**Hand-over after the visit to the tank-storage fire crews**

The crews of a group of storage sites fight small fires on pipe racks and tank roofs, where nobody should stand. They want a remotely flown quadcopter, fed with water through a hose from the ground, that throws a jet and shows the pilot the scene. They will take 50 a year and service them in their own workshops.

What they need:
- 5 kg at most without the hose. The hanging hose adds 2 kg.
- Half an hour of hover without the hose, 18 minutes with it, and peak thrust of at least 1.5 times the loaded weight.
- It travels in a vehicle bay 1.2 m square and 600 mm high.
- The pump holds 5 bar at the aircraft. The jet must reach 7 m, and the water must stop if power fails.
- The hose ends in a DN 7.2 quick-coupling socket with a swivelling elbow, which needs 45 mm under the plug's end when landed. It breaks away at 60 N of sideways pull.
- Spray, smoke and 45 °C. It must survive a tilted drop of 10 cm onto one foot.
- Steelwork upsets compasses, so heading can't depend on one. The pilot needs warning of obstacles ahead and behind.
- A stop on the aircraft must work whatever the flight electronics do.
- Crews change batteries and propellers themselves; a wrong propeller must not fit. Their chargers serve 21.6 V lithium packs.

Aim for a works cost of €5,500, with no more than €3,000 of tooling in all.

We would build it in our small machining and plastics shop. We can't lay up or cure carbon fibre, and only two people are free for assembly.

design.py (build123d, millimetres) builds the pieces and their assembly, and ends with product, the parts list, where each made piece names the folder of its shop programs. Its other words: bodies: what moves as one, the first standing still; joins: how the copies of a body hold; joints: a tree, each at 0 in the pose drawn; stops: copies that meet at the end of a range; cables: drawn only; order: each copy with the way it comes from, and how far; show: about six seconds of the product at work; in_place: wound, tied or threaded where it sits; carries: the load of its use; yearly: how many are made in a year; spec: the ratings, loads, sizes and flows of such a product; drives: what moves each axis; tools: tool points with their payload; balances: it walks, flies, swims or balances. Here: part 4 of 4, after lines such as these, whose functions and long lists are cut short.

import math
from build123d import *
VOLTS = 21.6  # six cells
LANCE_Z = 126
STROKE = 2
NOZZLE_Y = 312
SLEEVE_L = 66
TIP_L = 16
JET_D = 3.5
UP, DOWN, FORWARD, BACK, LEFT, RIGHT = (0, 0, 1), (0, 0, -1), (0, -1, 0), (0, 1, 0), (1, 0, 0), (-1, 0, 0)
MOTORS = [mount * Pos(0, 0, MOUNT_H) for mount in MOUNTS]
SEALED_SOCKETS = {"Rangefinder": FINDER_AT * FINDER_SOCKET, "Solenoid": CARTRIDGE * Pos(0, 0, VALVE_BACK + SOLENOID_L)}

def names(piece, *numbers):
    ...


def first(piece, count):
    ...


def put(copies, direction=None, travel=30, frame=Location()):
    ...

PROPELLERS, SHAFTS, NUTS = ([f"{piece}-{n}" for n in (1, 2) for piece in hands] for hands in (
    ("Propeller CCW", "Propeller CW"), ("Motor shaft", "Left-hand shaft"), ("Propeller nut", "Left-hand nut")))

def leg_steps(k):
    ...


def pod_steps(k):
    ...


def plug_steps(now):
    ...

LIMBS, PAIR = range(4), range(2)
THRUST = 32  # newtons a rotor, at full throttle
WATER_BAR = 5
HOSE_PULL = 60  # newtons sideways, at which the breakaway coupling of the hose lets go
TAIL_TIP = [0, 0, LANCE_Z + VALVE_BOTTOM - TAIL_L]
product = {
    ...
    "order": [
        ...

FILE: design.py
        {"group": "belly", "steps": [
            put(["Belly pan-1"]), put(first("Rod insert", 4), DOWN), put(first("Antenna insert", 3), DOWN), put([*first("Radio antenna", 2), "Video antenna-1"], DOWN),
            put(["Small grommet-5"], RIGHT, 10), put(["Small grommet-6"], DOWN, 10), put(["Pan gasket-1"], UP, 10),
            *[step for k in PAIR for step in pod_steps(k)]]},
        *plug_steps("airframe"), put(["@belly"], DOWN, 45), put(first("Pan screw", 4), DOWN, 40), *[step for k in LIMBS for step in leg_steps(k)],
        {"group": "nozzle", "steps": [put(["Lance-1"]), put(["Nozzle body-1"], FORWARD), put(["Nozzle sleeve-1"], BACK, 340), put(["Tip O-ring-1"], FORWARD), put(["Nozzle tip-1"], FORWARD)]},
        {"group": "valve", "steps": [
            {"group": "solenoid", "steps": [put(["Solenoid-1", "Valve plunger-1"]), put(["Valve seal-1"], FORWARD)]},
            put(["Valve body-1"]), put(["Solenoid O-ring-1"], BACK), put(["@solenoid"], BACK), put(["Inlet O-ring-1"], DOWN), put(["Hose tail-1"], DOWN),
            put(["Outlet O-ring-1"], FORWARD), put(["Lance fitting-1"], FORWARD), put(["@nozzle"], FORWARD),
            {"group": "hanger", "steps": [put(["Valve bracket-1"]), put(first("Valve bracket nut", 4), DOWN), put(names("Valve bracket nut", 5, 6), LEFT)]},
            put(["@hanger"], LEFT, 50), put(first("Valve screw", 2), RIGHT, 40)]},
        {"group": "housing", "steps": [put(["Lance housing-1"]), put(first("Housing insert", 2), UP)]},
        {"group": "spray unit", "steps": [put(["Tray-1"]), put(["@housing"], DOWN), put(["@valve"], DOWN), put(first("Hanger screw", 4) + first("Spray unit screw", 2), UP),
                                          put(["Lance cap-1"], DOWN), put(first("Housing screw", 4), UP, 40)]},
        put(first("Hanger rod", 4), DOWN), put(["@spray unit"], DOWN), put(first("Tray screw", 4), DOWN),
        *[put([f"Sealed plug-{n + 1}"], UP, 10, place) for n, place in enumerate(SEALED_SOCKETS.values())],
        put(["Battery cradle-1"], UP), put(first("Cradle screw", 4), UP), put(first("Battery pad", 2), UP), put(["Battery-1"], UP, 70),
        {"put": first("Battery strap", 2), "in_place": "threaded"}, put(["Canopy-1"], UP, 70),
        put(PROPELLERS, UP), put(first("Propeller washer", 4), UP), put(NUTS, UP), put(["Battery plug-1"], BACK)],
    "show": [{"move": {f"rotor {k + 1}": turns * 360 for k in LIMBS} | {"valve": valve}, "seconds": seconds, "steady": True}
             for turns, valve, seconds in ((1, 0, 1.5), (3, STROKE, 1), (8, STROKE, 2.5), (10, 0, 1))],
    "carries": [{"on": ["Hose tail-1"], "newtons": 20}],
    "spec": {
        "grams": 5000, "volts": VOLTS, "watts": 690, "run_hours": 0.5,  # without the payload; with it, 1,070 W for 21 minutes
        "loads": [{"on": "Hose tail-1", "newtons": HOSE_PULL, "way": list(LEFT), "at": TAIL_TIP},
                  *[{"on": f"Motor base-{k + 1}", "newtons": THRUST, "way": list(UP), "at": list(MOTORS[k].position)} for k in LIMBS],
                  *[{"in": copy, "bar": WATER_BAR} for copy in ("Valve body-1", "Lance-1")]],
        "flows": [{"of": "water", "bar": WATER_BAR, "in": [0, 0, TAIL_TIP[2] + 2], "out": [0, 1 - NOZZLE_Y - SLEEVE_L - TIP_L, LANCE_Z],
                   "open": {"valve": STROKE}, "shut": {"valve": 0}, "bore": JET_D}]},
}
